We run measuring cells for foundries and machine shops, and we own, run and repair the machines ourselves. We need a six-axis collaborative arm carrying a laser 3D scanner, about 1,500 a year. It has to handle 5 kg at the tool flange, scanner and mount included, and reach 850 mm from the base axis with the tool pointing down. Joints should do at least 150°/s, and the base and wrists should turn at least 300° either way. Repeatability within ±0.2 mm. It works unfenced beside people (ISO 10218-1, ISO/TS 15066), and if the power goes it must hold itself up. Arm protected to IP54. Arm plus scanner under 22 kg, so a fitter can lift it onto the table.

Our tables have four M8 threads on a 132 mm circle and two 8 mm dowels on the same circle, opposite each other and midway between threads. They are closed, so nothing can come up from below. Our cabinet gives 48 V DC, about 200 W in normal work and 15 A at most, and talks RS-485. The tool face must be ISO 9409-1-50-4-M6, because we also fit small grippers needing 12 or 24 V at 0.5 A. The scanner works from about 300 mm away, should give points good to 0.1 mm, and has to come off for use by hand, so under 1 kg. It has its own 12 V supply and plugs into a PC by USB.

Downtime hurts us most. A fitter with ordinary hand tools should swap a dead joint on site within an hour. I'd like to build the whole thing, scanner included, for about €9,000. We have machining, sheet metal, welding and assembly in house, plus regular suppliers for castings, forgings, mouldings, rubber, extrusions, springs, electronics and coating.

**Design reasoning**

## What the brief asks of each joint

The worst case is the arm stretched out level with 5 kg centred 90 mm beyond the tool face. My link mass estimates are 8.4 kg for the upper arm with its two joints, 2.3 kg for the forearm, 1.2 kg for each of the two outer wrist modules and 0.2 kg for the tool flange. They put about 55 N m on the shoulder. The payload adds 5 × 9.81 × 1.01 = 50 N m, so the shoulder holds 105 N m. With only scanner and bracket (1.35 kg) it holds about 68 N m.

±0.2 mm at 850 mm is 0.8 arcmin at the base. That decides the gearing.

## Six joints from two modules

| Choice | Taken | Alternative, and why it loses |
|---|---|---|
| Joint sizes | three large, three small | One size: gear and motor weigh 1.82 kg against 0.59 kg, so three more large sets add 3.7 kg. The total passes 23 kg. |
| Gear | strain wave | Planetary: 3 arcmin of backlash moves the flange 0.74 mm, and the whole band is 0.4 mm. |
| Contact sensing | motor current and position | Six torque sensors: more cost and wiring. |
| Wiring across a joint | wires that twist | Slip rings: wearing contacts, for endless turning that nobody asked for. |
| Upper arm | aluminium tube | Carbon tube: saves about 0.26 kg of 19.75 kg, at a higher price. |

Each module is a T: output below, service cap above, port at the side. The large barrel is 118 mm across, the small one 76 mm. Links of 425 and 392 mm put the downward-pointing tool face up to 918 mm from the base axis.

## Torque, axis by axis

With the reducer's flexspline held, the ratio is 101.

- Large motor: 16 A × 0.12 N m/A × 101 × 0.77 = 149 N m
- Small motor: 4.5 × 0.095 × 101 × 0.65 = 28 N m

| Axis | Needs | Peak | Gear rated |
|---|---|---|---|
| Base | about 50 N m, to reach 150°/s in 0.5 s | 150 | 67 |
| Shoulder | 105 N m | 150 | 67 |
| Elbow | 46 N m | 150 | 67 |
| Wrist 1 | 11 N m | 28 | 7.8 |
| Wrist 2 | 9 N m | 28 | 7.8 |
| Wrist 3 | 2.5 N m, load 50 mm off axis | 28 | 7.8 |

So 5 kg at full stretch can only be part of a cycle. The reducers' crossed rollers carry the tilt, over 105 N m at the base. The supplier's moment rating must confirm that.

150°/s needs 2,525 rpm of the motor. The large one is wound for 3,040, which allows 180°/s.

## Holding the arm without power

A friction brake on each motor shaft would need a strong magnet. Instead a spring pushes a small pin into the path of a star wheel, and a solenoid of about 1 W holds it clear. A rigid stop would shock the gear, so the wheel is clamped between lined discs and slips. In the large joint, 2 × 0.3 × 140 N × 15 mm × 101 = 127 N m at the lowest friction, and about 115 N m with the spring's tolerance, over the 105 N m needed. The small joints' clutches hold at least 15 N m, over wrist 1's 11.

The price is free travel. Three spokes leave up to 120°/101 = 1.2° at the joint, about 20 mm at the tool from the shoulder alone.

## A joint that comes out through its seam

Screws reached from inside would mean stripping the neighbour. Here hexagon screws stay in the next link, and keyholes in the output flange pass over them. A twist of 10° (small: 13°) seats them, a guide pin stops it, and the grease screw locks it. The seam opens to 4.7 mm (small: 4.2 mm), enough for an open spanner.

Ten M4 at 2.4 N m give 3,000 N each. By friction they hold 10 × 3,000 × 0.15 × 50 mm = 225 N m, against the motor's 150. A blow that makes the brake slip can reach an estimated 245 N m; then the grease screw takes the rest. A PTFE slide ring and a stretched rubber ring cover the seam.

## Wires inside, scanner lead outside

Two pairs, 48 V and RS-485, run through the hollow shafts. Rubber grips hold them at both ends of each wire tube, so they twist only over the 113 mm (small: 92 mm) between. A full turn at 3.2 mm radius needs only 1.8 mm more wire. The power pair is 1.5 mm² to the elbow, then 0.5 mm² behind a 6.3 A fuse. The supply enters the base plate from the side.

The scanner's lead is 5.5 mm thick and the small wire tube's bore 7.0 mm, already holding four wires. So the lead is strapped outside, which also lets the scanner come off.

## Links

The upper tube is 86 mm with 3.0 mm of wall at its seats. 150 N m bends it to 9.6 MPa, so stiffness sets the size. The payload's 50 N m turns it by 0.27 mrad, or 0.27 mm at 1 m. Flanges are bonded over 30 mm in a jig that sets the axes parallel.

## A scanner that keeps its aim

The cameras stand 179 mm apart and their axes cross about 300 mm ahead. Mounted on plastic shells they would part by about 0.13 mm in 10 K; on aluminium by 0.04 mm. So cameras and lasers are dowelled to an aluminium frame inside the shells. The cameras send only lines and targets, so USB 2.0 suffices. The bracket grips the handle and two side pads, and its left cheek unscrews to free the scanner.

## Pieces and processes at 1,500 a year

| Pieces | Material | Process and what it asks |
|---|---|---|
| Housings, elbow bend | A356 | gravity die casting; a sand core forms the hollow; stock on machined faces |
| Output flanges | 7075-T6 | turned, keyholes milled |
| Tubes, base, tool flange, bezels | 6061-T6 | turned; milled where needed |
| Motor shafts, brake pins | 42CrMo4 | turned, ground |
| Brake wheels | spring steel | laser-cut |
| Optical frame, bracket cheeks | 6061-T6 | laser-cut, then milled or drilled |
| Caps, scanner shells, bridge | PC-ABS | injection moulded; draft, even 2 mm walls |
| Wire grips, flat rings, jaws | NBR | moulded |
| Slide rings, wire bushes | PTFE, acetal | turned, slit |

Reducers, motors, shaft bearings, encoders, solenoids, cameras and lasers are bought.

## Building and mending

Each module is built and tested on the bench: stator, rotor with reducer, output flange, brake, board, encoders, cover plate. The arm then grows from the base outward. The caps follow, and last the bracket and scanner.

To swap a joint, the fitter opens the caps, unplugs the wires, pushes back the seam rings, backs out the grease screw, loosens the connection screws and twists. At the base and the tool flange, the last plug can be reached only then. Where a large joint meets the upper arm tube, ten socket screws and the grease screw come out instead.

## Check against the brief

- **5 kg:** torque met, 105 of 150 N m at peak, and the 45 left over bring the rising load to 150°/s in 0.5 s × 50 / 45 = 0.56 s; the reducers' moment rating is to be confirmed. Shoulder and wrists 1 and 2 then exceed the gears' rated torque, so duty must be limited.
- **850 mm, tool down:** met, with the tool face up to about 330 mm above the table.
- **150°/s:** met by the motors' winding, 180°/s; with 5 kg at full stretch to be tested. Missed when lowering with the arm well out, for the brake's sake (below): at full stretch 30°/s with 5 kg, 75°/s with the scanner alone; can you accept that?
- **300° either way:** met by the joints, 360°. Missed with the scanner's lead strapped on: one wrist can make a full turn, but all three together only half a turn. The lead also winds round the base, whose turn must then be limited too. The lead needs longer loops at wrists and base, held clear of the arm; their length has to be worked out.
- **±0.2 mm; scanner 0.1 mm:** to be tested.
- **ISO 10218-1, ISO/TS 15066:** missed until the controller has limits of its own against crushing (below); the rest is to be tested. Current sensing is coarser than torque sensors.
- **Holds without power:** open. A standing arm holds, but only after the free travel above and the slip that this drop sets off: up to 2.9° (below), or about 50 mm at the tool, with 5 kg at full stretch. How far the arm sinks while the clutch slips is to be tested. Lowering 5 kg at full stretch, it sinks about 40° from 150°/s: the gear's friction raises the clutch's 115 N m to 115 / 0.77 = 149, and the 44 left over need 0.5 s × 50 / 44 = 0.57 s. The drop through the free travel adds up to 1.2° × 105 / 44 = 2.9°. So the controller must cap the lowering speed, added up over shoulder, elbow and wrist 1, by load and reach, to keep the slip under 5°, or 90 mm at the tool. With 5 kg at full stretch the cap is 30°/s: 40° × (30 / 150)² + 2.9° = 4.5°. The scanner and bracket alone take about 30 N m to speed up instead of 50, and leave 149 - 68 = 81 N m over. They would sink 14° from 150°/s, and the cap is 75°/s: 14° × (75 / 150)² + 1.0° = 4.5°. With the free travel, the arm sinks up to 4.5° + 1.2° = 5.7°, or 100 mm at the tool from the shoulder alone, which could catch a hand below. Is that still holding, for your cells? If not, the brake wheel needs more spokes, to shorten the drop. The motor must take the load off a pin before it releases.
- **IP54:** to be tested.
- **22 kg; scanner 1 kg:** met, 19.75 kg (bracket estimated) and 0.85 kg.
- **Table and tool face:** met, by four M8 clearance holes and, midway between them, two 8 mm dowel seats on the 132 mm circle; and by four M6 threads and a 6 mm dowel hole on a 50 mm circle, with a 63 mm spigot.
- **48 V, 200 W, 15 A:** budgeted at 12 A peak; to be tested.
- **RS-485:** met, by the bus pair.
- **Gripper supply:** met, 12 or 24 V at 0.6 A.
- **300 mm working distance:** met by the camera angles.
- **Scanner's 12 V, USB and use by hand:** met, by one lead and the removable cheek, once the lead's clip and straps are undone.
- **One-hour swap:** to be tested.
- **€9,000:** not costed. Shared modules, aluminium tubes, current sensing and USB 2.0 serve it.

There are no hard stops. Shoulder, elbow and wrists can bring the arm against the table or itself, so the user must set limits. A hand could be crushed there, so the controller must come with safety-rated limits of its own; the range they cost has to be worked out.

The model that follows doesn't have the longer loops, the built-in limits or the speed cap yet. We won't release the arm until all three are in and proven.

design.py (build123d, millimetres) builds the pieces and their assembly, and ends with product, the parts list, where each made piece names the folder of its shop programs. Part 1 of 4:

FILE: design.py
"""Six-axis collaborative arm, 5 kg and 850 mm, with a two-camera laser scanner on its tool flange."""

import math
from bisect import bisect
from functools import cache
from itertools import accumulate

from build123d import *


# ---------------------------------------------------------------- axes
SHOULDER_HEIGHT = 89.2
SHOULDER_OFFSET = 135.85
UPPER_ARM = 425
FOREARM = 392.25
WRIST_OFFSET = 109.15  # axis 5 beside axis 1
WRIST_STEP = 94.65
TOOL_REACH = 82.3
FOREARM_OFFSET = SHOULDER_OFFSET + WRIST_STEP - WRIST_OFFSET
AXES = ("base", "shoulder", "elbow", "wrist 1", "wrist 2", "wrist 3")
POSE = (17, -89, 104, -109, -180, -61)  # the controller's angles
BASE_TURN = 73  # of the base plate on the table
TRAVEL = 360
SPEED = 180
RATIO = 101  # flexspline held, rigid ring as output

# ---------------------------------------------------------------- fits and threads
LEAD_IN = 0.5
EDGE = 0.3
SLIP, PILOT_PLAY = 0.04, 0.1  # play of a hub and of a large pilot, off the shaft
REGISTER = 0.01  # least play, H7/g6, of the gear and the bearing shield in the common seat that centres the wave generator
BOND = 0.08  # play of a bonded seat
TIGHT = 0.02  # interference of a pressed ring or socket, on a side
PRELOAD = 0.1  # spring washers are drawn so far into what they press on
BEARING_FIT = 0.01  # k6 under a bearing
STOCK, FACE_STOCK = 1.2, 2  # on the bores and the outer faces of castings
PITCH = {2: 0.4, 2.5: 0.45, 3: 0.5, 4: 0.7, 5: 0.8, 6: 1, 8: 1.25}
CLEAR = {2: 2.4, 2.5: 2.9, 3: 3.4, 4: 4.5, 5: 5.8, 6: 6.6, 8: 8.5}
COUNTERBORE, COUNTERSINK, M2_DEPTH = {3: 6, 4: 7.5, 6: 11}, 6.9, 5  # the countersink takes ISO 10642 M3
CAP_HEAD = {2: (3.8, 1.5), 2.5: (4.5, 2), 3: (5.5, 2.5), 4: (7, 3), 5: (8.5, 4), 6: (10, 5), 8: (13, 6)}  # ISO 4762: head, key
DRILL_POINT = 140

# ---------------------------------------------------------------- both joint modules
# A module's origin is where its axis (z, output below, cap above) meets the axis of its side port (x).
DECK = 12  # top of the motor's rear wall
BOARD_T = 1.6
LOWER_POST, UPPER_POST, POST_AF, POST_STUD, POST_THREAD = 10, 15, 5.5, 6, 6
BOARD_Z = DECK + LOWER_POST
BOARD_TOP = BOARD_Z + BOARD_T
PLATE_Z, PLATE_T = BOARD_TOP + UPPER_POST, 1.52
PLATE_TOP = PLATE_Z + PLATE_T
TONGUE, TONGUE_R = (7, 3.5, 1.6), 33.5  # in the large cover plate, before each rear post: length, width, slit
CAP_WALL, CAP_BEAD, CAP_BEAD_H, CAP_POCKET = 2, 1, 3.5, 6.6
CAP_GAP, CAP_RELIEF, CAP_RIB, CAP_PAD, CAP_PAD_ANGLE = 0.85, 0.6, (4, 50), (15, 38), 148  # rib and pads: width and top
GASKET_T, GASKET_FITTED, GASKET_W = 3, 2, 3.1  # foam, so that it takes up the tolerances of the three posts under each screw
SLIDE_BAND, RING_STEP, RING_STRETCH = 2.5, 1.6, 0.021  # the white band; the black ring's seat, and how much smaller it is moulded
RING_LIP, SPANNER_PLAY = 1.5, 0.2  # with both rings pushed back, the seam takes an ordinary open spanner
SLIDE_PLAY, SCARF_W, SCARF_ANGLE = 0.3, 0.4, 20  # the slide ring reaches up to the housing; a slanted cut lets it open for the spanner and grow when warm
KEY_D, KEY_L, KEY_PROUD, KEY_NOTCH = 1, 4, 1, (1.2, 1.9)  # spring pin in the flange's rim, which takes the slide ring round by a notch
PILOT_L = 7
GUIDE_D, GUIDE_L, GUIDE_PROUD, GUIDE_GROOVE, GUIDE_ANGLE = 2, 6, 1.2, (2.5, 1.5), 272  # pin and groove that let a flange seat one way only, and end its twist
GUIDE_HOLE = 2.2  # in place of the groove, in the tube flanges
# The grease screw behind each mating face reaches on into the pilot, and so locks the twisted connection.
GREASE_BACK, GREASE_SPOT = 4, 6.35
GREASE_THREAD, GREASE_CLEAR, LOCK_D, LOCK_SINK, LOCK_CONE = 7, 3.1, 3.6, 4.2, 118
GREASE_WAY, GREASE_OUTLET = 2, 2.5  # on through the output flange to the gear's teeth
VALVE_D, VALVE_L = 3, 4  # a ball valve shuts that way, and opens to a grease gun's needle
O_RING_GROOVE = (1.35, 0.75)  # width and depth in cords: squeezed by 25 %, filled to 78 %
WAVE_H, BEARING_LIP, CLIP_PLAY = 1, 1.5, 0.1  # the front bearing is held both ways; the rear one floats under its wave washer
CLIP_TOP, FRICTION_T, LINING_T, CLUTCH_H, SHIM_T = 13.6, 0.8, 0.3, 2.4, 0.5  # brake stack
WHEEL_Z, FLATS_Z = CLIP_TOP + FRICTION_T, CLIP_TOP - EDGE
PIN_D, PIN_L, PIN_HEAD, PIN_HEAD_H, PIN_SEAT, PIN_STROKE = 4, 14, 7.8, 2.5, 11, 3
SPRING_D, SPRING_WIRE, SPRING_L, SPRING_FREE, SPRING_BORE = 3.4, 0.25, 8, 14.5, 3.8  # 0.25 N with the pin set, 0.46 N held clear
SOLENOID, SOLENOID_HOLES, PLUNGER_D, PUSH_ROD = (8, 13, 14), 9, 4, 2
SOLENOID_OHMS = 30  # 12 V for 0.2 s, then half duty: at 100 C it starts with 0.55 N, and holds with 0.7 N on 0.9 W
HUB_Z, HUB_SCREW, DISC_Z, DISC_T = 26, 124, 32.6, 0.6
SHAFT_TOP = DISC_Z + DISC_T
BRACKET, READER, READER_HOLES, BRACKET_HOLES = (8, 24, 4.76), (12, 24, 9), 19, 8
MAGNET_Z, MAGNET_H, MAGNET_W, MAGNET_HUB, MAGNET_SCREW_Z = 34.4, 2.4, 2, 2.5, 38.4  # output encoder: its hub is screwed to a step of the wire tube
BUSH_BARB, BUSH_TOP, BUSH_SLOT, BUSH_TOOTH = 0.4, PLATE_TOP + 5, 3.2, (3, 0.8)  # the wire bush is slit, so that it closes to snap in; a tooth of the cover plate keeps it from turning
# A rubber grip at each end of the wire tube holds every wire in a tight hole, so that they twist only between the two, where they lie slack.
GRIP_L, GRIP_COLLAR, GRIP_PRESS, WIRE_SQUEEZE, PAIR_HOLE, WIRE_WAVES = 4, 1, 0.05, 0.13, 1.3, 6  # the bus pair shares one hole
SIGNAL_PITCH, SIGNAL_W, SIGNAL_H, SIGNAL_ENDS, BUS_WIRE = 1.25, 3.4, 5, 4.4, 1
SIGNAL_PLUGS = ("Five-pole plug", "Signal plug", "Signal plug")  # reader with its index, output sensor, brake
SENSOR, SENSOR_HOLES = (6, 13, 4.6), 8
LEAD_SLOT, LEAD_Z = 8, 1  # way out for the motor leads


class Module:
    """Sizes of a joint module that follow from the others."""

    def __init__(j):
        j.r, j.port_r = j.d / 2, j.port_d / 2
        j.inside = j.r - j.wall
        j.flange_r = j.r - 3
        j.rim_top = j.rim_t - j.out
        j.hub_face, j.pilot_face = -j.out - j.hub_l, -j.out - PILOT_L
        j.grease_r, j.grease_z = j.flex_d / 2 - 1.5, -j.out - GREASE_BACK
        j.mouth = j.rim_top + j.washer[1] + j.spanner + SPANNER_PLAY
        j.ring_top = j.mouth + RING_LIP
        j.gear_face = j.rim_top - 1
        j.race_z = j.gear_face + j.rigid_h
        j.brim_z = j.race_z + j.race_h
        j.shield_z = j.brim_z + j.brim_t
        j.seat = j.shield_z + j.shield_t
        j.floor = j.seat + j.wall + 0.5
        j.front_bearing = j.seat - 2.5 - j.bore_clip[0] - j.bearing_w
        j.rear_bearing = DECK - BEARING_LIP - WAVE_H - j.bearing_w
        j.stack_top = j.rear_bearing - 1.5 - j.winding
        j.stack_z = j.stack_top - j.stack
        j.cam_z = j.gear_face + 1
        j.shaft_z, j.journal_z = j.cam_z + 2, j.front_bearing + EDGE
        j.end_d, j.land_z = j.shaft_d - 1, j.front_bearing - j.cam_land
        j.tube_bore = j.tube_d - 2 * j.tube_wall
        j.seal_z = j.gear_face - j.seal[2]
        j.spring_z = WHEEL_Z + j.wheel_t + FRICTION_T
        j.upper_clip = j.spring_z + CLUTCH_H + SHIM_T
        j.reader_r = j.disc_d / 2 + 5
        j.magnet_hub = j.tube_end + 2 * MAGNET_HUB
        j.sensor_r = j.magnet_hub / 2 + MAGNET_W + 0.6 + SENSOR[0] / 2
        j.port_start = 90 + 180 / j.ties
        j.cap_seats = [PLATE_TOP + post for post in j.cap_posts]


class Large(Module):
    name = "Large"
    d, port_d, wall, out = 118, 116, 4, 68.5
    port = SHOULDER_OFFSET - out
    rim_z, slant = 38, 22  # opening under the cap
    crown, crown_slant, cap_edge, cap_posts = 66, 9, 14, (20, 20, 10, 10)
    ties, screw, tie_pcd, tie_l, washer, twist, spanner = 10, 4, 100, 12, (8, 0.5), 10, 4  # connection between modules
    rim_t, pilot_d, hub_l, grease_l = 3, 88, 4, 18  # output flange
    gear, gear_d, gear_pcd, gear_screws, gear_screw_l = 25, 110, 102, 12, 35
    rigid_d, rigid_h, out_pcd, out_screws, out_screw_l = 85, 10, 77, 16, 12
    race_h, brim_t, flex_d, cam_h, shield_t = 20, 3, 62, 9, 4
    bearing, shaft_d, bearing_d, bearing_w, ring_d, shaft_bore, wave_t = "6805", 25, 37, 7, 28.8, 18, 0.5
    stator_d, stack, winding, gap_d, rotor_bore, lead_x = 70, 18, 5, 51, 40, 36.5
    tube_d, tube_wall, tube_seat, tube_end = 15.875, 1.47, 15.95, 15
    clip_t, groove_d, wheel_t, wheel_r, pin_r, pin_angle = 1.2, 23.9, 1.9, 41, 43, 203
    post_r, post_angles, board_r, board_flat, board_side, disc_d = 49, (45, -45, 135, -135), 53, 46, 45, 50
    plug_series, plug_amps, plug_pitch, plug_w, plug_h, plug_ends, plug_hole = "Mega-Fit", 23, 5.7, 8.5, 24, 7, 1.8
    plug_x, plug_y, bus_y, wire = 37, 17, 27, 2.4  # the wire has 1.5 mm2
    grip_r, wire_wave, power_holes = 3.2, 2, {2.4: (-54, 234), 1.5: (18, 162)}  # angles by wire; the thin pair is the wrists', in the elbow
    cam_fit, cam_land, seal, bore_clip = 0.04, 10, (20, 26, 4), (1.5, 39)  # lip seal: shaft, bore, width; DIN 472: thickness, groove
    face_ring, brim_ring = (66, 1.5), (92, 1.5)  # O-rings of the reducer, inside its two circles of screws: bore and cord
    # The brake's clutch alone holds 115 to 190 N m of the joint, over friction and tolerances. Forced from its output, the joint has the gear's
    # friction as well (efficiency 0.77) and gives at 150 to 245: over the 105 N m of the loaded arm, and under the 284 that the gear bears.
    lining_d, flats, shim_d, spring_d, spring_t, spring_free, spring_newtons = 34, 23, 35, 32, 0.9, 4.7, 140  # three turns
    spokes, spoke_root, spoke_tip = 3, 6, 2.5  # light and springy: stopped from full speed, 0.25 J bend one to 1,100 MPa
    signal_plugs = ((-43, 0, 0), (-38, 22, 0), (-28, -27, 0))  # reader, output sensor, brake: x, y, turn
    rated, peak, motor_nm, gear_grams, motor_grams = 67, 150, 1.25, (560, 150, 590, 140), (160, 110, 112)
    nm_per_amp, motor_rpm, peak_amps = 0.12, 3040, 16


class Small(Module):
    name = "Small"
    d, port_d, wall, out = 76, 75, 3, 48.3
    port = WRIST_STEP - out
    rim_z, slant = 27.5, 20
    crown, crown_slant, cap_edge, cap_posts = 58, 1, 13, (8, 8, 8)
    ties, screw, tie_pcd, tie_l, washer, twist, spanner = 8, 3, 60, 8, (7, 0.5), 13, 3.5
    rim_t, pilot_d, hub_l, grease_l = 2.5, 52, 3, 14
    gear, gear_d, gear_pcd, gear_screws, gear_screw_l = 14, 70, 64, 8, 25
    rigid_d, rigid_h, out_pcd, out_screws, out_screw_l = 50, 8, 44, 8, 10
    race_h, brim_t, flex_d, cam_h, shield_t = 13.5, 2, 36, 6, 3
    bearing, shaft_d, bearing_d, bearing_w, ring_d, shaft_bore, wave_t = "6802", 15, 24, 5, 17.9, 10.5, 0.3
    stator_d, stack, winding, gap_d, rotor_bore, lead_x = 50, 14, 4, 35, 26, 23
    tube_d, tube_wall, tube_seat, tube_end = 9.525, 1.24, 9.6, 9
    clip_t, groove_d, wheel_t, wheel_r, pin_r, pin_angle = 1, 14.3, 1.52, 26, 28, 225
    post_r, post_angles, board_r, board_flat, board_side, disc_d = 30, (58, -58, 180), 34, 27, 35, 28
    plug_series, plug_amps, plug_pitch, plug_w, plug_h, plug_ends, plug_hole = "Nano-Fit", 8, 2.5, 5.2, 15, 3.5, 1.2
    plug_x, plug_y, bus_y, wire = 23, 8.5, 15.5, 1.5  # the wire has 0.5 mm2
    grip_r, wire_wave, power_holes = 1.6, 1, {1.5: (-30, 210)}
    cam_fit, cam_land, seal, bore_clip = 0.03, 6, (12, 16, 3), (1.2, 25.2)
    face_ring, brim_ring = (38, 0.8), (56, 1)
    # The brake's clutch alone holds 15 to 27 N m of the joint. Forced from its output (efficiency 0.65), the joint gives at 24 to 42, under the 54 that the gear bears.
    lining_d, flats, shim_d, spring_d, spring_t, spring_free, spring_newtons = 23, 13.2, 21, 21, 0.3, 4, 30  # two turns
    spokes, spoke_root, spoke_tip = 4, 4.2, 2
    signal_plugs = ((-22, 18.5, 90), (-8, 27, 90), (-6, -28, 90))
    rated, peak, motor_nm, gear_grams, motor_grams = 7.8, 28, 0.42, (185, 50, 170, 45), (65, 35, 35)
    nm_per_amp, motor_rpm, peak_amps = 0.095, 3800, 4.5


LARGE, SMALL = Large(), Small()
WRIST_PLUG = (-8, 41.5, -90)  # fused outlet of the large drive board, from which the elbow feeds the wrists: x, y, turn

# ---------------------------------------------------------------- base, tubes, tool flange
BASE_D, BASE_T, BASE_H, BASE_PCD, BASE_FLOOR = 149, 12, SHOULDER_HEIGHT - LARGE.out, 132, 3
BASE_DOWEL, BASE_DOWEL_DEPTH, BASE_VENT = 8, 7, 3
BOLT_SEAT, BOLT_POCKET_R, BOLT_POCKET_FLARE = 9, 7.5, 55  # the bolts sit in pockets that open toward the rim
SUPPLY_D, SUPPLY_HOLE, SLEEVE_SQUEEZE = 6.5, 8, 0.2
SUPPLY_Z = BASE_FLOOR + SUPPLY_D / 2
CLAMP, CLAMP_GROOVE, CLAMP_HOLES, CLAMP_Y = (22, 8, 8), (7.5, 5.7), 15, 35  # squeezes the supply lead on the base's floor
BASE_PLUG, BASE_PLUG_Y, BASE_PLUG_PITCH = (20, 14, 8.4), 20, 4
BASE_LOOP_AT, BASE_LOOP_R = (20, -13), 13  # over 100 mm of each wire lie in the base, so that its joint is plugged in before it goes on
UPPER_D, UPPER_BORE, UPPER_SEAT, TUBE_FLANGE_T, TUBE_COLLAR = 86, 79.4, 80, 5, 3
FORE_D, FORE_BORE, FORE_SEAT = 75, 68.2, 69
SPIGOT = 30  # bonded length in the tubes
FORE_HOLE, FORE_HOLE_BACK = 3, 5  # for the adhesive, at the wrist
ELBOW_REACH, ELBOW_DROP, ELBOW_COLLAR, ELBOW_WALL = 60, FOREARM_OFFSET - LARGE.out, 9, 4.5
ELBOW_GREASE = -18
END_COLLAR, END_NECK = SMALL.ring_top + 1, 52
UPPER_START = LARGE.port + TUBE_FLANGE_T + TUBE_COLLAR
UPPER_L = UPPER_ARM - 2 * UPPER_START
FORE_L = FOREARM - WRIST_STEP - END_COLLAR - ELBOW_REACH
TOOL_D, TOOL_L = 75, TOOL_REACH - SMALL.out
TOOL_SPIGOT, TOOL_SPIGOT_L, TOOL_RECESS, TOOL_RECESS_L, TOOL_PCD, TOOL_DOWEL = 63, 6.5, 31.5, 6, 50, 6  # ISO 9409-1-50-4-M6
TOOL_THREAD_L, TOOL_DOWEL_L, DOWEL_L, TOOL_SINK = 9.5, 7, 12, 7
TOOL_SEAM, SEAM_W, SEAM_DEPTH = 8, 0.5, 0.2
TOOL_LEDGE, TOOL_BOARD_D, TOOL_BOARD_HOLES = 21, 50, 38
TOOL_WASHER, TOOL_PLUG_Y = 2, 16  # the spacers keep the plugs' pins off the flange
TOOL_LINK, TOOL_LINK_AT, TOOL_LINK_PEGS = (16.5, 11, 4.8), (-11, -14), (7.18, 1.7)  # the lying link plug: size, middle of its pins, and its pegs' distance and hole
TOOL_LOOP_Y, TOOL_LOOP_Z = 15, 7.8  # over 70 mm of spare wire over the tool board, so that it is plugged in before the flange goes on
TOOL_SOCKET_Z, TOOL_SOCKET_X, TOOL_SOCKET_SPOT, TOOL_SOCKET_D = 14.5, 36.5, 12.7, 8
STRAP_W, STRAP_T, SCANNER_LEAD, LEAD_GRIP = 20, 1.5, 5.5, 5  # sleeve, cable tie and clip squeeze the lead to LEAD_GRIP
UPPER_STRAP, FORE_STRAPS = 215, (222, 290)  # from the link's first axis

# ---------------------------------------------------------------- scanner: x forward, y up from its sole, z to its right
CAMERAS = ((0, 62, 9), (27, 239, -25))  # middle of the front face, and tilt
BEZEL_D, BEZEL_FACE, BEZEL_L, BEZEL_BORE, BEZEL_NECK = 68, 60, 18, 40, 54
BEZEL_SPIGOT, LAMP_BACK = 4, 9
LIGHT_RING, RING_PLAY = (56, 49, 1.5), 0.2
SHELL_WALL, SHELL_DRAFT, SHELL_FLOOR, SHELL_PILOT = 2, 2, 2.5, 2.5
SHELL_ROUND, SHUT_OFF = 1, 4  # inside corners, and the lean of faces on which cavity and core shut
CHIN_STUB = (-7, 222, 14, 20, 8)  # the grip's core, where it stands out under the upper bezel: x, y, length, height, half width
BEZEL_SEAT, POD_WINDOW = BEZEL_NECK + 0.2, (-7, 162, 16, 29, 12.5)  # openings in the shells; x, y, length, height, half width
# Rows: place along the body, its two edges, half width, and how full the section is at each edge.
HEAD = [(-122, -33, 0, 23, 3.5, 3.5), (-106, -36, 14, 27, 4, 3.5), (-90, -36, 23, 29, 4, 3.2), (-66, -36, 28, 32, 4, 2.6), (-42, -35, 31, 33, 3.2, 2.1), (-BEZEL_L, -34, 34, 34, 2, 2)]
BARREL = [(-121, -20, 15, 26, 3, 3), (-102, -24, 16, 30, 3, 3), (-74, -28, 19, 32, 3, 2.6), (-44, -32, 28, 33, 2.5, 2.2), (-BEZEL_L, -34, 34, 34, 2, 2)]
FOOT = [(-126, 5, 44, 27, 5, 4), (-110, 5, 46, 33, 6, 4), (-80, 5, 42, 36, 6, 4), (-48, 5, 34, 36, 6, 4), (-20, 5, 27, 36, 6, 4), (-11, 5, 26, 34, 6, 4), (3, 5, 25, 25, 5, 4)]
HANDLE = [(42, -114, -40, 24, 3, 3), (60, -114, -32, 27, 3, 3), (74, -106, -30, 24, 3, 3), (88, -98, -38, 21, 3, 3), (104, -94, -43, 20, 3, 3), (130, -88, -41, 20, 3, 3), (160, -80, -34, 20, 3, 3)]
CHEST = [(142, -89, -8, 23, 3.5, 4), (160, -87, -6, 25, 3.5, 4), (187, -85, -2, 25, 3.5, 4), (212, -83, -1, 24, 3.5, 3.5), (237, -83, -16, 23, 3.5, 3.5), (266, -86, -40, 20, 3.5, 3.5)]
FOOT_THROAT = (-50, 29, 56, 19.5)  # opening between foot and barrel: x, y, length, half width
BUMPER_AT, BUMPER_D, BUMPER_H = (-31, 257, 33.8), 8, 1.5
BLISTER_R, BLISTER_L, BLISTER_FLARE, BLISTER_RISE = 7, 35, 9, 2  # swells out of the head toward each bumper
NOTCH_AT, NOTCH = (-58, 297), (8, 4)  # in the head's crest: middle of its floor; length and half width
GRIP_SEAMS, GRIP_SEAM_W, GRIP_SEAM_DEPTH = ([(-94, 137), (-34, 137)], [(-99, 55), (-81, 61), (-62, 74), (-54, 86), (-36, 97)]), 0.6, 0.3  # over and under the hand
POD_TRIM, POD_TRIM_DEPTH = [(0, 171), (-7, 169), (-11, 156), (-24, 155), (-24, 151), (-9, 145), (0, 145)], 0.5  # sunk behind the lasers' pod
FOOT_WEB = ([(-19, 20), (-19, 40), (-46, 40), (-46, 20)], 22, SHELL_DRAFT)  # between barrel and foot: outline, half width, draft
HEEL_BOSS = ([(-125, 21), (-114, 22), (-105, 30), (-125, 38)], 32, 4)
REAR_PANEL, REAR_PANEL_W = [(-82, 166), (-89.5, 176), (-85, 240), (-79, 240)], 12  # outline and half width
LIGHT_BAR, LIGHT_BAR_Y = (26, 4.5, 1.5), 26
SIDE_PAD = (-38, 176, 34, 20, 26)  # x, y, length, height, out to
SOLE, SOLE_EARS = (-61, 126, 68, 5), 77  # x, length, width, thickness; width over the ears
SHELL_SCREWS = {"head": [(-41, 241), (-72, 277)], "grip": [(-77, 205), (-21, 200), (-83, 100)], "foot": [(-108, 18), (-14, 15)]}
FRAME_SCREWS = {"head": [(-58, 262), (-36, 267)], "grip": [(-54, 212), (-54, 162)], "foot": [(-88, 26), (-64, 22)]}
CAMERA_BODY, CAMERA_BACK, CAMERA_FRONT, CAMERA_HOLES, LENS_D, LENS_BACK = 24, 54, 30, (36, 48), 20, 6
FRAME_T, FRAME_Z, FRAME_DEPTH = 3.42, -CAMERA_BODY / 2, 15.88  # the seats are milled down from a deep spine
FRAME_HOLE, FRAME_WELL, FRAME_TAIL, LASER_ARM_X, SEAT_ROOM = 3.1, 6.5, 40, -40, 0.5
CAMERA_PINS, LASER_PINS, PIN_HOLE = ((-42, -8.5), (-42, 8.5)), ((12, -19.5), (12, -27)), (2.02, 3.2)  # dowels that aim the optics
DIAMOND_D, DIAMOND_L, DIAMOND_FLATS = 1.99, 3, 1.4  # head of each camera's second pin, which stops its turn and leaves the pins' distance free by 0.06
BRIDGE_AT, BRIDGE_TILT, BRIDGE_DRAFT, BRIDGE_T, POD_T = (5, 158), -8, 5, 7, 10  # middle of its face, at the lasers
BRIDGE = [(25, -80), (23, -71), (15, -60), (14, -10), (16, 44), (24, 58), (26, 68)]  # half width and height
HORN_R, HORN_CORE_R, HORN_ROOM_R = 1, 0.5, 1.5  # tips of the bridge's four horns, of the cores in them and of the room between
BEAD_T, BEAD_BACK, BEAD_ARC = 1.4, (3.5, 10), 64
POD_RIM, POD_SCREW, LASER_PLATE_RIM, LASER_PLATE_T = 12, 3.2, 8, 0.91
LASERS, LASER_D, LASER_WINDOW, LASER_THREAD = ((0, 8), (-6.5, -4), (6.5, -4)), 8, 8.6, 5.4
LASER_BLOCK, LASER_BLOCK_AT, LASER_L, LASER_SCREWS, LASER_SCREW_Y = (24, 26, 16), (0, 2, -15), 30, (-21, -27.5), 4
SCANNER_BOARD, SCANNER_BOARD_AT, SCANNER_BOARD_HOLES, SCANNER_POST = (42, 48), (-49, 197), ((-1, -20), (17, 20)), 15
SCANNER_PLUGS = ((-12.6, -20, 90, "Six-pole plug"), (10, -20, -90, "Five-pole plug"), (-8, 20, 90, "Five-pole plug"), (17, -8, 0, "Signal plug"))  # lead, lower and upper camera, lasers
SPINE_X, SPINE_W, OUTLET_Y, OUTLET_D, OUTLET_INSIDE = -64, 16, 30, 8, 4
CABLE_TIE, CABLE_TIE_HEAD, JACKET_END = (2.5, 1), (3.6, 5, 4.7), 10  # stops the lead behind its sleeve: width and thickness

# ---------------------------------------------------------------- scanner bracket, in the scanner's directions
MOUNT_X, MOUNT_Y, MOUNT_Z = -132, 138, 31  # middle of the tool face
MOUNT_T, MOUNT_W, MOUNT_H, MOUNT_PILOT, MOUNT_SINK = 12, 56, 84, 3, 4  # MOUNT_W lies between the cheeks
CHEEK_T, CHEEK_L, CHEEK_SCREWS, CHEEK_THREAD, CHEEK_SINK = 7.94, 102, (-34, 0, 34), 10, 4.5
TIES, TIE_D, TIE_THREAD = ((-30, 118), (-104, 112), (-100, 170)), 10, 9.5
JAW, JAW_SQUEEZE = (-66, 121, 36, 28, 13), 0.4  # x, y, length, height, reaches in to
CHEEK_PAD, CHEEK_PAD_AT = (28, 12, 2.5), (-40, 173)  # a second grip, on the scanner's flat side pads, so that it cannot pivot in the jaws
CLIP_AT, CLIP_SCREW, CLIP_LEG, CLIP_BAND, CLIP_SHUT, CLIP_LINER = (56, -17), 11.5, 17.5, (12, 0.8), 1.65, 1.5  # P-clip on the plate's back, which takes the pull of the scanner's lead

UP = (Align.CENTER, Align.CENTER, Align.MIN)
DOWN = (Align.CENTER, Align.CENTER, Align.MAX)


# ================================================================ sketches and features that recur
def polar(r, angle, z=0):
    return (r * math.cos(math.radians(angle)), r * math.sin(math.radians(angle)), z)


def bolt_circle(pcd, count, z=0, start=0):
    return [polar(pcd / 2, start + k * 360 / count, z) for k in range(count)]


def facing_y(y, z):
    """A place on a face that looks toward +y."""
    return Location((0, y, z), (-90, 0, 0))


def chamfered(corners):
    """The outline through corners (r, z); a third number is that corner's chamfer."""
    points = []
    for before, here, after in zip([corners[-1], *corners], corners, [*corners[1:], corners[0]]):
        if len(here) == 2:
            points.append(here)
            continue
        for other in (before, after):
            share = here[2] / math.dist(here[:2], other[:2])
            points.append((here[0] + (other[0] - here[0]) * share, here[1] + (other[1] - here[1]) * share))
    return points


def half_section(corners):
    with BuildSketch(Plane.XZ) as sketch:
        with BuildLine():
            Polyline(*chamfered(corners), close=True)
        make_face()
    return sketch.sketch


def turned(corners):
    with BuildPart() as piece:
        revolve(half_section(corners), Axis.Z)
    return piece.part


def ring(outer, bore, z, height, edge=0):
    corner = (edge,) if edge else ()
    return turned([(bore / 2, z, *corner), (outer / 2, z, *corner), (outer / 2, z + height, *corner), (bore / 2, z + height, *corner)])


def drill_tip(d, point=DRILL_POINT):
    return d / 2 / math.tan(math.radians(point / 2))


def core_depth(m, depth):
    return depth + 1.6 * PITCH[m]


def drilled(d, depth):
    return turned([(0, 0), (d / 2, 0), (d / 2, -depth), (0, -depth - drill_tip(d))])


@cache
def blind_hole(d, depth, drill, deep):
    """A hole down from z = 0 that is drilled, then tapped or reamed to d."""
    return turned([(0, 0), (d / 2, 0), (d / 2, -depth), (drill / 2, -depth), (drill / 2, -deep), (0, -deep - drill_tip(drill))])


def tapped(m, depth):
    return blind_hole(m, depth, m - PITCH[m], core_depth(m, depth))


def tie_depth(j):
    return j.tie_l - j.rim_t - j.washer[1] + 1.2


def gear_thread_depth(j):
    return j.race_z + j.gear_screw_l - j.seat + 1.6 * PITCH[j.screw]


def slanted(z, angle):
    return Plane(origin=(0, 0, z), x_dir=(math.cos(math.radians(angle)), 0, math.sin(math.radians(angle))), z_dir=(-math.sin(math.radians(angle)), 0, math.cos(math.radians(angle))))


def oval(r, z, angle):
    """Where a slanted plane cuts an upright cylinder."""
    return Wire([Edge.make_ellipse(r / math.cos(math.radians(angle)), r, slanted(z, angle))])


def skinned(loops):
    """A smooth loft, with a straight run at each end."""
    skin = [Shell.make_loft(part).faces()[0] for part in (loops[:2], loops[1:-1], loops[-2:])]
    return Solid(Shell([Face(loops[0]), *skin, Face(loops[-1])])).fix()


def drafted(d, z0, z1, draft=1):
    """A boss or pin of diameter d at z0, which widens toward z1."""
    return turned([(0, z0), (d / 2, z0), (d / 2 + abs(z1 - z0) * math.tan(math.radians(draft)), z1), (0, z1)])


# ================================================================ joint module: housing and cap
def port_neck(j):
    """The side port, and the blend that leads it into the barrel: tight in the crotch, wide at the flanks."""
    sunk, rails = j.r - 0.2, []
    for k in range(48):
        c, s, _ = polar(1, 7.5 * k - 90)
        y, z, width = (j.r - 0.5) * c, j.port_r * s, 2.2 + 0.34 * j.r * c * c
        valley = Vector(math.sqrt(sunk**2 - y**2), y, z)
        start = Vector(valley.X + width, j.port_r * c, z)
        end = Vector(polar(sunk, math.degrees(math.asin(y / sunk) + width * c**3 / sunk), z + width * s))
        blend = [start * (1 - t) ** 2 + valley * 2 * t * (1 - t) + end * t * t for t in (0, 0.25, 0.5, 0.75, 1)]
        rails.append([Vector(j.port + FACE_STOCK, start.Y, z), *blend, Vector(-j.r / 2, 5 * c, 5 * s)])
    return skinned([Wire([Edge.make_spline(list(points), periodic=True, parameters=list(range(49)))]) for points in zip(*rails)])


@cache
def housing_outside(j):
    with BuildPart() as outside:
        with Locations((0, 0, j.mouth - FACE_STOCK)):
            Cylinder(j.r, 3 * j.r, align=UP, rotation=(0, 0, 180))
        add(port_neck(j))
        split(bisect_by=slanted(j.rim_z + FACE_STOCK, j.slant), keep=Keep.BOTTOM)
    return outside.part


def housing_bores(j):
    """Diameter and floor of each bore, from the mouth inward: gear, stator, windings, bearing, shaft."""
    return [(j.gear_d, j.seat), (j.stator_d, j.stack_top), (j.stator_d - 1.2, j.rear_bearing), (j.bearing_d, DECK - BEARING_LIP), (j.bearing_d - 4, DECK + 2 * STOCK)]


def bore_steps(j):
    steps, z = [], j.mouth
    for k, (d, floor) in enumerate(housing_bores(j)):
        steps += [(d / 2, z, LEAD_IN) if k in (0, 1, 3) else (d / 2, z), (d / 2, z := floor)]
    return steps


@cache
def housing_room(j):
    """The hollow of the casting, which runs out through its three openings."""
    sleeve, lug, reach = j.stator_d / 2 + j.wall, 2 * j.screw, 20
    with BuildPart() as port:
        with BuildSketch(Plane.YZ.offset(j.r / 3)):
            Circle(j.port_r - j.wall)
            with PolarLocations(j.tie_pcd / 2 + 6, j.ties, j.port_start):  # ribs behind the connection screws
                SlotCenterToCenter(12, lug, mode=Mode.SUBTRACT)
        extrude(amount=j.port - j.hub_l - 1 - j.r / 3)
        with Locations((0, 0, j.floor)):
            Cylinder(j.r - 0.5, j.r, align=DOWN, mode=Mode.SUBTRACT)  # wall round the gear
        with Locations((j.r, 0, j.pilot_d / 2 + 9), (j.r, 0, -j.pilot_d / 2 - 11)):  # the upper one carries the grease hole
            Box(j.d, j.tie_pcd * math.sin(math.pi / j.ties), 20, mode=Mode.SUBTRACT)
    with BuildPart() as room:
        with Locations((0, 0, j.floor)):
            Cylinder(j.inside, j.r + reach - j.floor, align=UP, rotation=(0, 0, 180))
        add(port.part)
        with Locations(Plane.YZ.offset(j.r / 3)):
            Cylinder(j.pilot_d / 2 - STOCK, j.port + reach - j.r / 3, align=UP)
        with Locations((0, 0, j.floor)):
            Cylinder(j.r - 0.5, j.r, align=DOWN, mode=Mode.SUBTRACT)
        top = j.rear_bearing + j.wall
        add(turned([(0, j.floor), (sleeve + 2, j.floor), (sleeve, j.floor + 2), (sleeve, top, 2), (j.bearing_d / 2 + 4, top), (j.bearing_d / 2 + 3, DECK + STOCK), (0, DECK + STOCK)]), mode=Mode.SUBTRACT)
        with BuildSketch(Plane.XY.offset(j.floor)):  # bosses of the gear screws
            with PolarLocations(j.gear_pcd / 2 + 0.5, j.gear_screws, 180 / j.gear_screws):
                SlotCenterToCenter(1, lug) if j is LARGE else Rectangle(10, lug)
        extrude(amount=gear_thread_depth(j) + 0.5, mode=Mode.SUBTRACT)
        with BuildSketch(Plane.XY.offset(j.floor)):  # webs that carry the posts and the brake pin
            for angle in (*j.post_angles, j.pin_angle):
                with Locations(Rot(0, 0, angle) * Pos((sleeve + j.inside) / 2, 0)):
                    Rectangle(j.inside - sleeve + 3, 7)
        extrude(amount=DECK - 2 - j.floor, mode=Mode.SUBTRACT)
        with Locations(*[polar(j.post_r, a, DECK - 2) for a in j.post_angles], polar(j.pin_r, j.pin_angle, DECK - 2)):
            Cylinder(3.2, 2 * (2 + STOCK), mode=Mode.SUBTRACT)
        if j is LARGE:
            with BuildSketch(Plane.XY.offset(j.floor)):  # cooling ribs
                for angle in (84, 99, 114, -84, -99, -114):
                    with Locations(Rot(0, 0, angle) * Pos(j.inside, 0)):
                        SlotOverall(9, 3.2)
            extrude(amount=BOARD_TOP + 3 - j.floor, mode=Mode.SUBTRACT)
        steps, z = [(0, j.mouth - reach)], j.mouth - reach
        for d, floor in housing_bores(j)[::2]:
            steps += [(d / 2 - STOCK, z), (d / 2 - STOCK, z := floor - STOCK)]
        revolve(half_section([*steps, (0, z)]), Axis.Z)
    return room.part


def socket_cut(j):
    """The mating face at z = 0, and the pilot bore that takes an output flange."""
    return turned([(0, 5), (j.r + 1, 5), (j.r + 1, 0), (j.pilot_d / 2, 0, LEAD_IN), (j.pilot_d / 2, -socket_depth(j)), (0, -socket_depth(j))])


def socket_depth(j):
    return max(PILOT_L, j.hub_l + j.screw) + 0.6


def guide_point(j, z=0):
    return polar(j.tie_pcd / 2, GUIDE_ANGLE, z)


def guide_seat():
    return turned([(0, 0), (GUIDE_D / 2, 0), (GUIDE_D / 2, GUIDE_PROUD - GUIDE_L), (0, GUIDE_PROUD - GUIDE_L)])


def lead_slot(j):
    with BuildSketch(Plane.XY.offset(j.stack_top + LEAD_Z)) as slot:
        with Locations((j.lead_x, 0)):
            SlotCenterToCenter(5, LEAD_SLOT)
    return slot.sketch


def housing(j):
    port_face = Plane.YZ.offset(j.port)
    with BuildPart() as case:
        add(housing_outside(j))
        add(housing_room(j), mode=Mode.SUBTRACT)
        split(bisect_by=slanted(j.rim_z, j.slant), keep=Keep.BOTTOM)
        lip = j.r - RING_STEP
        steps = [(0, j.mouth - 5), (j.r + 2, j.mouth - 5), (j.r + 2, j.ring_top), (lip, j.ring_top), (lip, j.mouth), *bore_steps(j)]
        revolve(half_section([*steps, (0, steps[-1][1])]), Axis.Z, mode=Mode.SUBTRACT)
        with Locations(*[Location(p, (180, 0, 0)) for p in bolt_circle(j.gear_pcd, j.gear_screws, j.seat, 180 / j.gear_screws)]):
            add(tapped(j.screw, gear_thread_depth(j)), mode=Mode.SUBTRACT)
        with Locations((0, 0, DECK)):
            Cylinder(j.bearing_d / 2 + 5, 5, align=UP, mode=Mode.SUBTRACT)
        with Locations(*[polar(j.post_r, a, DECK) for a in j.post_angles]):
            Cylinder(4, 5, align=UP, mode=Mode.SUBTRACT)
            add(tapped(3, POST_STUD + 1), mode=Mode.SUBTRACT)
        with Locations(polar(j.pin_r, j.pin_angle, PIN_SEAT)):
            Cylinder(4.5, 5, align=UP, mode=Mode.SUBTRACT)
            Cylinder(PIN_D / 2, PIN_L + 1, align=DOWN, mode=Mode.SUBTRACT)
            Cylinder(SPRING_BORE / 2, PIN_L + SPRING_L, align=DOWN, mode=Mode.SUBTRACT)
        extrude(lead_slot(j), amount=DECK + 5, mode=Mode.SUBTRACT)
        with Locations(port_face):
            add(socket_cut(j), mode=Mode.SUBTRACT)
            with Locations(*bolt_circle(j.tie_pcd, j.ties, 0, j.port_start)):
                add(tapped(j.screw, tie_depth(j)), mode=Mode.SUBTRACT)
            with Locations(guide_point(j)):
                add(guide_seat(), mode=Mode.SUBTRACT)
        with Locations((j.port - GREASE_BACK, 0, j.port_r - LEAD_IN)):
            add(grease_hole(j), mode=Mode.SUBTRACT)
    return case.part


def grease_reach(j):
    """From the grease screw's seat through to the pilot bore."""
    return j.port_r - j.pilot_d / 2


def lock_depth(j):
    """Of the hole in a pilot that takes the grease screw's tip."""
    return j.grease_l - grease_reach(j) + 2 * LEAD_IN


def lock_hole(j, face):
    deep, sunk = lock_depth(j), drill_tip(LOCK_SINK - LOCK_D, LOCK_CONE)
    return facing_y(j.pilot_d / 2, face - GREASE_BACK) * turned([(0, 0), (LOCK_SINK / 2, 0), (LOCK_D / 2, -sunk), (LOCK_D / 2, -deep), (0, -deep - drill_tip(LOCK_D))])


def valve_place(j):
    return facing_y(j.pilot_d / 2 - lock_depth(j) - EDGE, j.grease_z)


def key_place(j):
    return facing_y(j.flange_r + KEY_PROUD, SLIDE_BAND / 2 - j.out)


@cache
def grease_hole(j):
    with BuildPart() as hole:
        Cylinder(GREASE_SPOT / 2, 4, align=UP)
        add(blind_hole(GREASE_CLEAR, grease_reach(j) - GREASE_THREAD, 3, grease_reach(j)))
    return hole.part


def cap_rim(j, gap=CAP_GAP):
    return j.rim_z + gap / math.cos(math.radians(j.slant))


def cap_dome(j, inset):
    """Drafted skirt, round shoulder and a low crown; the inside, inset by the wall, runs out below the rim."""
    rim, edge, waist, rise = cap_rim(j), j.cap_edge - inset, j.r - 1.2 - inset, 0.62
    shoulder_slant = (j.slant + 2 * j.crown_slant) / 3 if j is LARGE else j.crown_slant
    shoulder = j.crown - 1.5 - rise * j.cap_edge
    turns = [math.radians(a) for a in (4, 18, 32, 46, 60, 74)]
    loops = [oval(waist - edge * (1 - math.cos(t)), shoulder + (rise * j.cap_edge - inset) * math.sin(t), shoulder_slant + (j.crown_slant - shoulder_slant) * math.sin(t)) for t in turns]
    with BuildPart() as dome:
        add(Solid.make_loft([oval(j.r - inset, rim + (-1 if inset > 0 else 1), j.slant), loops[0]]))
        add(Solid.make_loft(loops))
        add(Solid.make_loft([loops[-1], oval(0.56 * j.r, j.crown - inset - 0.6, j.crown_slant), oval(0.3 * j.r, j.crown - inset, j.crown_slant)]))
    return dome.part


def cap_relief(j):
    """The rib under the rear screw, and a pad to each side of it."""
    with BuildPart() as relief:
        for angle, (width, top) in ((180, CAP_RIB), (CAP_PAD_ANGLE, CAP_PAD), (-CAP_PAD_ANGLE, CAP_PAD)):
            with BuildSketch(Plane.YZ.rotated((0, 0, angle)).offset(j.r - 6)):
                Trapezoid(width + 1.5, top, 88.5, align=(Align.CENTER, Align.MIN))
            extrude(amount=8)
        add(cap_dome(j, -CAP_RELIEF), mode=Mode.INTERSECT)
    return relief.part


@cache
def cap_outside(j):
    rim = cap_rim(j)
    with BuildPart() as outside:
        add(cap_dome(j, 0))
        add(Solid.make_loft([oval(j.r + CAP_BEAD, rim, j.slant), oval(j.r + CAP_BEAD - 0.05, rim + CAP_BEAD_H - 1, j.slant), oval(j.r - 1.8, rim + CAP_BEAD_H + 0.5, j.slant)], ruled=True))
        if j is SMALL:
            add(cap_relief(j))
        for angle, seat in zip(j.post_angles, j.cap_seats):
            with Locations(polar(j.post_r, angle)):
                add(drafted(CAP_POCKET, seat + CAP_WALL, seat + 25, 2), mode=Mode.SUBTRACT)
    return outside.part


@cache
def cap_room(j):
    with BuildPart() as room:
        add(cap_dome(j, CAP_WALL))
        add(Solid.make_loft([oval(j.r + 0.2, cap_rim(j, -0.5), j.slant), oval(j.r + 0.1, cap_rim(j, GASKET_FITTED), j.slant)]))  # rebate for the gasket
        for angle, seat in zip(j.post_angles, j.cap_seats):
            with BuildSketch(Plane.XY.offset(seat)):  # screw wells, tied to the skirt
                with Locations(Rot(0, 0, angle) * Pos(j.post_r, 0)):
                    Circle(CAP_POCKET / 2 + 1.6)
                    with Locations((7, 0)):
                        Rectangle(10, 1.6 if j is LARGE else 6)
            extrude(amount=22, taper=-1.5, mode=Mode.SUBTRACT)
            with Locations(polar(j.post_r, angle, seat - 1)):
                Cylinder(CLEAR[3] / 2, CAP_WALL + 1, align=UP)
    return room.part


def cap(j):
    with BuildPart() as lid:
        add(cap_outside(j))
        add(cap_room(j), mode=Mode.SUBTRACT)
    return lid.part


def gasket(j):
    stretch, r = 1 / math.cos(math.radians(j.slant)), j.r - 0.3
    with BuildPart() as seal:
        with BuildSketch():
            with Locations((GASKET_FITTED / 2 * math.tan(math.radians(j.slant)), 0)):
                Ellipse(r * stretch, r)
                Ellipse((r - GASKET_W) * stretch, r - GASKET_W, mode=Mode.SUBTRACT)
        extrude(amount=GASKET_T)
    return seal.part


def slide_ring_profile(j):
    """The white band, and a sleeve that covers the connection screws and carries the flat ring."""
    band, sleeve, top = SLIDE_BAND - j.out, j.r - RING_STEP - 0.15, j.mouth - SLIDE_PLAY
    return [(j.flange_r, -j.out), (j.r - 0.3, -j.out, EDGE), (j.r - 0.3, band), (sleeve, band), (sleeve, top, EDGE), (j.flange_r, top, EDGE)]


def scarf_place(j):
    return Location((0, -j.flange_r, (j.mouth - SLIDE_PLAY - j.out) / 2), (0, -SCARF_ANGLE, 0))


def slide_ring(j):
    with BuildPart() as slide:
        revolve(half_section(slide_ring_profile(j)), Axis.Z)
        with BuildSketch(Plane.XY.offset(-j.out)):
            with Locations((0, j.flange_r)):
                SlotCenterToCenter(2 * KEY_PROUD, KEY_NOTCH[0], rotation=90)
        extrude(amount=KEY_NOTCH[1], mode=Mode.SUBTRACT)
        with Locations(scarf_place(j)):
            Box(j.r, j.r, SCARF_W, mode=Mode.SUBTRACT)
    return slide.part


def flat_ring_profile(j):
    """As moulded: stretched, it grips the housing's lip and runs on the slide ring, which it keeps shut on the flange's rim."""
    low, bore = SLIDE_BAND + 0.1 - j.out, round((j.r - RING_STEP) * (1 - RING_STRETCH), 1)
    return [(bore, low), (j.r, low), (j.r, j.ring_top), (bore, j.ring_top)]


# ================================================================ joint module: made pieces inside
def output_flange_profile(j):
    pilot, bore, pocket = (j.pilot_d - PILOT_PLAY) / 2, j.tube_bore / 2, j.seal[1] / 2
    return [(bore, j.pilot_face, LEAD_IN), (pilot, j.pilot_face, LEAD_IN), (pilot, -j.out), (j.flange_r, -j.out, EDGE), (j.flange_r, j.rim_top, EDGE), (j.rigid_d / 2, j.rim_top, EDGE), (j.rigid_d / 2, j.gear_face),
            (pocket, j.gear_face, LEAD_IN), (pocket, j.seal_z), (j.tube_seat / 2, j.seal_z, EDGE), (j.tube_seat / 2, j.pilot_face + 1), (bore, j.pilot_face + 1)]


def keyhole_d(j):
    return j.washer[0] + 0.5


def keyholes(j):
    """Tracks for the connection screws: head and washer pass at one end, and a twist seats them at the other."""
    with BuildSketch(Plane.XY.offset(-j.out)) as tracks:
        for k in range(j.ties):
            angle = j.port_start + k * 360 / j.ties
            with BuildLine(mode=Mode.PRIVATE):
                track = CenterArc((0, 0), j.tie_pcd / 2, angle, j.twist)
            SlotArc(track, CLEAR[j.screw])
            with Locations(polar(j.tie_pcd / 2, angle + j.twist)):
                Circle(keyhole_d(j) / 2)
    return tracks.sketch


def guide_groove(j):
    """Its end meets the guide pin when the lock hole stands before the grease screw."""
    short = math.degrees((GUIDE_GROOVE[0] - GUIDE_D) / j.tie_pcd)
    with BuildSketch(Plane.XY.offset(-j.out)) as groove:
        with BuildLine(mode=Mode.PRIVATE):
            track = CenterArc((0, 0), j.tie_pcd / 2, GUIDE_ANGLE + short, j.twist - short)
        SlotArc(track, GUIDE_GROOVE[0])
    return groove.sketch


def output_flange(j):
    with BuildPart() as flange:
        revolve(half_section(output_flange_profile(j)), Axis.Z)
        extrude(keyholes(j), amount=j.rim_t, dir=(0, 0, 1), mode=Mode.SUBTRACT)
        extrude(guide_groove(j), amount=GUIDE_GROOVE[1], dir=(0, 0, 1), mode=Mode.SUBTRACT)
        add(lock_hole(j, -j.out), mode=Mode.SUBTRACT)
        add(key_place(j) * drilled(KEY_D, KEY_L), mode=Mode.SUBTRACT)
        with Locations(*[Location(p, (180, 0, 0)) for p in output_holes(j, j.pilot_face)]):
            CounterBoreHole(CLEAR[j.screw] / 2, COUNTERBORE[j.screw] / 2, PILOT_L - j.hub_l)
        with Locations(facing_y(j.pilot_d / 2, j.grease_z)):  # in line with the neighbour's grease hole
            add(drilled(GREASE_WAY, j.pilot_d / 2 - j.grease_r), mode=Mode.SUBTRACT)
        with Locations(valve_place(j) * Pos(0, 0, EDGE)):
            Cylinder(VALVE_D / 2, VALVE_L + EDGE, align=DOWN, mode=Mode.SUBTRACT)
        with Locations((0, j.grease_r, j.gear_face)):
            add(drilled(GREASE_OUTLET, j.gear_face - j.grease_z + LEAD_IN), mode=Mode.SUBTRACT)
    return flange.part


def wire_tube_profile(j):
    outer, bore, end = j.tube_d / 2, j.tube_bore / 2, (j.tube_end - SLIP) / 2
    return [(bore, j.pilot_face + 1), (outer, j.pilot_face + 1, EDGE), (outer, MAGNET_Z), (end, MAGNET_Z), (end, PLATE_TOP, EDGE), (bore, PLATE_TOP)]


def wire_grip(j):
    """Its collar lies on z = 0, and its body is pressed into the bore below."""
    seat = round((1 + GRIP_PRESS) * j.tube_bore, 1) / 2
    with BuildPart() as grip:
        revolve(half_section([(0, -GRIP_L), (seat, -GRIP_L, LEAD_IN), (seat, 0), (seat + GRIP_COLLAR, 0), (seat + GRIP_COLLAR, GRIP_COLLAR, EDGE), (0, GRIP_COLLAR)]), Axis.Z)
        for d, angles in j.power_holes.items():
            with Locations(*[polar(j.grip_r, angle) for angle in angles]):
                Hole(round((1 - WIRE_SQUEEZE) * d, 1) / 2)
        with Locations((0, j.grip_r)):
            Hole(PAIR_HOLE / 2)
    return grip.part


def shield_profile(j):
    floor, bore, rim = j.front_bearing, j.bearing_d / 2, (j.gear_d - REGISTER) / 2
    return [(bore - BEARING_LIP, floor - BEARING_LIP), (bore + 3, floor - BEARING_LIP, LEAD_IN), (bore + 3, j.shield_z), (rim, j.shield_z, EDGE), (rim, j.seat, LEAD_IN), (bore, j.seat, LEAD_IN), (bore, floor), (bore - BEARING_LIP, floor)]


def shield_groove(j):
    """DIN 472 groove over the front bearing: lower edge and width."""
    return j.front_bearing + j.bearing_w, j.bore_clip[0] + CLIP_PLAY


def output_holes(j, z):
    return bolt_circle(j.out_pcd, j.out_screws, z, 180 / j.out_screws)


def gear_holes(j, z):
    return bolt_circle(j.gear_pcd, j.gear_screws, z, 180 / j.gear_screws)


def shield(j):
    with BuildPart() as disc:
        revolve(half_section(shield_profile(j)), Axis.Z)
        add(ring(j.bore_clip[1], j.shaft_d, *shield_groove(j)), mode=Mode.SUBTRACT)
        with Locations(*gear_holes(j, j.seat)):
            Hole(CLEAR[j.screw] / 2)
    return disc.part

def shaft_profile(j):
    end, journal, shoulder, rotor, bore = j.end_d / 2, (j.shaft_d + BEARING_FIT) / 2, j.ring_d / 2 - 0.1, (j.rotor_bore - BOND) / 2, j.shaft_bore / 2
    front, free, cam = j.front_bearing + j.bearing_w, (j.shaft_d - SLIP) / 2, (j.end_d + j.cam_fit) / 2
    return [(bore, j.shaft_z), (end - SLIP / 2, j.shaft_z, LEAD_IN), (end - SLIP / 2, j.land_z), (cam, j.land_z + LEAD_IN), (cam, j.journal_z),
            (journal, j.journal_z, 0.2), (journal, front), (shoulder, front), (shoulder, j.stack_z - 2),
            (rotor, j.stack_z - 2, LEAD_IN), (rotor, j.stack_top + 2), (rotor + 0.6, j.stack_top + 2), (rotor + 0.6, j.stack_top + 3.5), (shoulder, j.stack_top + 3.5), (shoulder, j.rear_bearing),
            (journal, j.rear_bearing), (journal, DECK - 1.2), (free, DECK - 0.7), (free, HUB_Z, 0.2), (end - SLIP / 2, HUB_Z), (end - SLIP / 2, SHAFT_TOP, EDGE), (bore, SHAFT_TOP)]


def clip_grooves(j):
    """DIN 471 grooves: lower edge and width."""
    return [(CLIP_TOP - j.clip_t, j.clip_t + CLIP_PLAY), (j.upper_clip - CLIP_PLAY, j.clip_t + CLIP_PLAY)]


def shaft(j):
    with BuildPart() as spindle:
        revolve(half_section(shaft_profile(j)), Axis.Z)
        for z, width in clip_grooves(j):
            add(ring(j.shaft_d + 1, j.groove_d, z, width), mode=Mode.SUBTRACT)
        with Locations((0, 0, FLATS_Z)), GridLocations(j.flats + 4, 0, 2, 1):  # flats for the friction discs and the code wheel's screw
            Box(4, j.shaft_d, SHAFT_TOP, align=UP, mode=Mode.SUBTRACT)
        with Locations((0, 0, j.land_z)), GridLocations(j.flats + 4, 0, 2, 1):  # flats that drive the wave generator, and find its bore before the press fit begins
            Box(4, j.shaft_d, SHAFT_TOP, align=DOWN, mode=Mode.SUBTRACT)
    return spindle.part


def brake_wheel(j):
    hub, root, tip = j.lining_d / 2, j.spoke_root / 2, j.spoke_tip / 2
    with BuildPart() as wheel:
        with BuildSketch() as star:
            Circle(hub)
            with PolarLocations(0, j.spokes):
                Polygon((hub - 1, -root), (j.wheel_r, -tip), (j.wheel_r, tip), (hub - 1, root), align=None)
            fillet([v for v in star.vertices() if math.hypot(v.X, v.Y) < hub + 0.01], 3)
            fillet([v for v in star.vertices() if math.hypot(v.X, v.Y) > j.wheel_r], LEAD_IN)
            Circle(j.shaft_d / 2 + 0.1, mode=Mode.SUBTRACT)
        extrude(amount=j.wheel_t)
    return wheel.part


def brake_pin_profile():
    stem = (PIN_D - 0.06) / 2
    return [(0, -PIN_L), (stem, -PIN_L, EDGE), (stem, 0), (PIN_HEAD / 2, 0), (PIN_HEAD / 2, PIN_HEAD_H, EDGE), (0, PIN_HEAD_H)]


def make_brake_pin():
    return turned(brake_pin_profile())


def make_brake_spring():
    return ring(SPRING_D, SPRING_D - 2 * SPRING_WIRE, 0, SPRING_L)


def pair(r, angle, apart, z=0):
    """Two points, one to each side of the radius at that angle."""
    return [tuple((Rot(0, 0, angle) * Pos(r, side * apart / 2, z)).position) for side in (-1, 1)]


def drive_board_holes(j):
    screws = pair(j.pin_r, j.pin_angle, SOLENOID_HOLES) + pair(j.reader_r, 180, BRACKET_HOLES)
    return [*((polar(j.post_r, a), 3.2) for a in j.post_angles), *((p, 2.2) for p in screws), (polar(j.pin_r, j.pin_angle), 2.7)]


def drive_board(j):
    with BuildPart() as board:
        with BuildSketch():
            Circle(j.board_r)
            with Locations((j.board_flat - j.r, 0)):
                Rectangle(j.d, 2 * j.board_side, mode=Mode.INTERSECT)
            Circle(j.shaft_d / 2 + 1, mode=Mode.SUBTRACT)
            for at, d in drive_board_holes(j):
                with Locations(at):
                    Circle(d / 2, mode=Mode.SUBTRACT)
            for y, poles in ((-j.plug_y, 2), (0, 3), (j.plug_y, 2)):
                with Locations((j.plug_x, y)), GridLocations(0, j.plug_pitch, 1, poles):
                    Circle(j.plug_hole / 2, mode=Mode.SUBTRACT)
            if j is LARGE:
                with Locations(WRIST_PLUG[:2]), GridLocations(SMALL.plug_pitch, 0, 2, 1):
                    Circle(SMALL.plug_hole / 2, mode=Mode.SUBTRACT)
        extrude(amount=BOARD_T)
    return board.part


def make_reader_bracket():
    with BuildPart() as bracket:
        with BuildSketch():
            RectangleRounded(*BRACKET[:2], 1.5)
            for apart in (READER_HOLES, BRACKET_HOLES):
                with Locations(*pair(0, 0, apart)):
                    Circle(1, mode=Mode.SUBTRACT)
        extrude(amount=BRACKET[2])
    return bracket.part


def bush_d(j):
    return j.magnet_hub + 3


def tongue_slit():
    length, width, gap = TONGUE
    with BuildSketch() as slit:
        SlotCenterToCenter(2 * length, width + 2 * gap)
        SlotCenterToCenter(2 * length, width, mode=Mode.SUBTRACT)
        split(bisect_by=Plane.YZ)
    return slit.sketch


def cover_plate(j):
    slit = tongue_slit()
    with BuildPart() as plate:
        with BuildSketch() as outline:
            if j is LARGE:
                RectangleRounded(78, 78, 4)
                with Locations((62, 0)):
                    Circle(43, mode=Mode.SUBTRACT)  # clears the plugs
                with Locations((-32, 0)):
                    Trapezoid(44, 16, 60, rotation=-90, mode=Mode.SUBTRACT)  # clears the reader
                with Locations((-9, -19)):
                    Circle(6, mode=Mode.SUBTRACT)  # sight hole over the code disc
                with Locations(*[Rot(0, 0, angle) * Pos(TONGUE_R, 0) for angle in j.post_angles[2:]]):
                    add(slit, mode=Mode.SUBTRACT)
            else:
                Circle(21)
                for angle in j.post_angles:
                    with Locations(Rot(0, 0, angle) * Pos(j.post_r / 2, 0)):
                        SlotCenterToCenter(j.post_r, 7.5)
                with Locations((36, 0)):
                    Circle(24, mode=Mode.SUBTRACT)  # clears the plugs
            Circle(bush_d(j) / 2, mode=Mode.SUBTRACT)
            with Locations((-bush_d(j) / 2, 0)):
                Rectangle(2 * BUSH_TOOTH[1], BUSH_TOOTH[0])
            with Locations(*[polar(j.post_r, a) for a in j.post_angles]):
                Circle(CLEAR[3] / 2, mode=Mode.SUBTRACT)
            with Locations(*pair(j.sensor_r, 90, SENSOR_HOLES)):
                Circle(CLEAR[2] / 2, mode=Mode.SUBTRACT)
        extrude(outline.sketch, amount=PLATE_T)
    return plate.part


def bush_profile(j):
    hole, run, mouth, tip = bush_d(j) / 2, j.magnet_hub / 2 + 0.1, j.tube_bore / 2, PLATE_Z - 1.2
    barb = bush_neck(j)[0] / 2 + BUSH_BARB
    return [(run, tip, EDGE), (hole - 0.2, tip), (barb, PLATE_Z - 0.3), (barb, PLATE_TOP), (hole + 1, PLATE_TOP), (hole + 1, BUSH_TOP, LEAD_IN), (mouth, BUSH_TOP, EDGE),
            (mouth, PLATE_TOP + 0.5), (run, PLATE_TOP + 0.5)]


def bush_neck(j):
    """Where the cover plate snaps in: diameter, lower edge and width."""
    return bush_d(j) - 0.1, PLATE_Z - 0.1, PLATE_T + 0.1


def wire_bush(j):
    with BuildPart() as bush:
        revolve(half_section(bush_profile(j)), Axis.Z)
        add(ring(bush_d(j) + 3, *bush_neck(j)), mode=Mode.SUBTRACT)
        with Locations((0, 0, PLATE_TOP)):
            Box(2 * bush_d(j), BUSH_SLOT, PLATE_TOP, align=DOWN, mode=Mode.SUBTRACT)
        with Locations((bush_d(j) / 2, 0, BUSH_TOP)):
            Box(bush_d(j), BUSH_SLOT, BUSH_TOP, align=DOWN, mode=Mode.SUBTRACT)
    return bush.part


# ================================================================ joint module: bought units
def race(j, gap):
    """The line between the rings of the crossed roller bearing, upward, with the rollers' vee."""
    r, middle, roller = j.rigid_d / 2 + gap, j.race_z + j.race_h / 2, j.race_h / 5
    return [(r, middle - roller), (r + roller, middle), (r, middle + roller)]


def o_ring(bore, cord):
    with BuildPart() as seal:
        Torus((bore + cord) / 2, cord / 2)
    return seal.part


def o_ring_z(cord, face, inward):
    return face + inward * O_RING_GROOVE[1] * cord / 2


def o_ring_groove(bore, cord, face, inward):
    width, depth = (share * cord for share in O_RING_GROOVE)
    return ring(bore + cord + width, bore + cord - width, o_ring_z(cord, face, inward) - depth / 2, depth)


def gear_outer_ring(j):
    inner, outer = j.rigid_d / 2 + 0.1, (j.gear_d - REGISTER) / 2
    with BuildPart() as outer_ring:
        revolve(half_section([(inner, j.race_z), *race(j, 0.1), (inner, j.brim_z), (outer, j.brim_z), (outer, j.race_z, LEAD_IN)]), Axis.Z)
        add(o_ring_groove(*j.brim_ring, j.brim_z, -1), mode=Mode.SUBTRACT)
        with Locations(*gear_holes(j, j.brim_z)):
            Hole((j.screw + 0.5) / 2)
    return outer_ring.part


def gear_rigid_ring(j):
    teeth, outer, top = j.flex_d / 2 + 0.1, (j.rigid_d - SLIP) / 2, j.brim_z - 1
    with BuildPart() as rigid:
        revolve(half_section([(teeth, j.gear_face), (outer, j.gear_face, EDGE), *race(j, -SLIP / 2), (outer, top), (teeth + 1.5, top), (teeth + 1.5, j.race_z), (teeth, j.race_z)]), Axis.Z)
        add(o_ring_groove(*j.face_ring, j.gear_face, 1), mode=Mode.SUBTRACT)
        with Locations(*output_holes(j, j.gear_face)):
            Cylinder(j.screw / 2, j.rigid_h - 1, align=UP, mode=Mode.SUBTRACT)
    return rigid.part


def output_seal(j):
    """The reducer's own seal, whose lip runs on the face of the outer ring."""
    r, z = j.rigid_d / 2 - 0.3, j.race_z
    return turned([(r, z - 3.6), (r + 2.6, z - 3.6), (r + 2.6, z - 1.8), (r + 1.2, z - 1.6), (r + 3.3, z - 0.3), (r + 3, z + PRELOAD), (r, z - 1.2)])
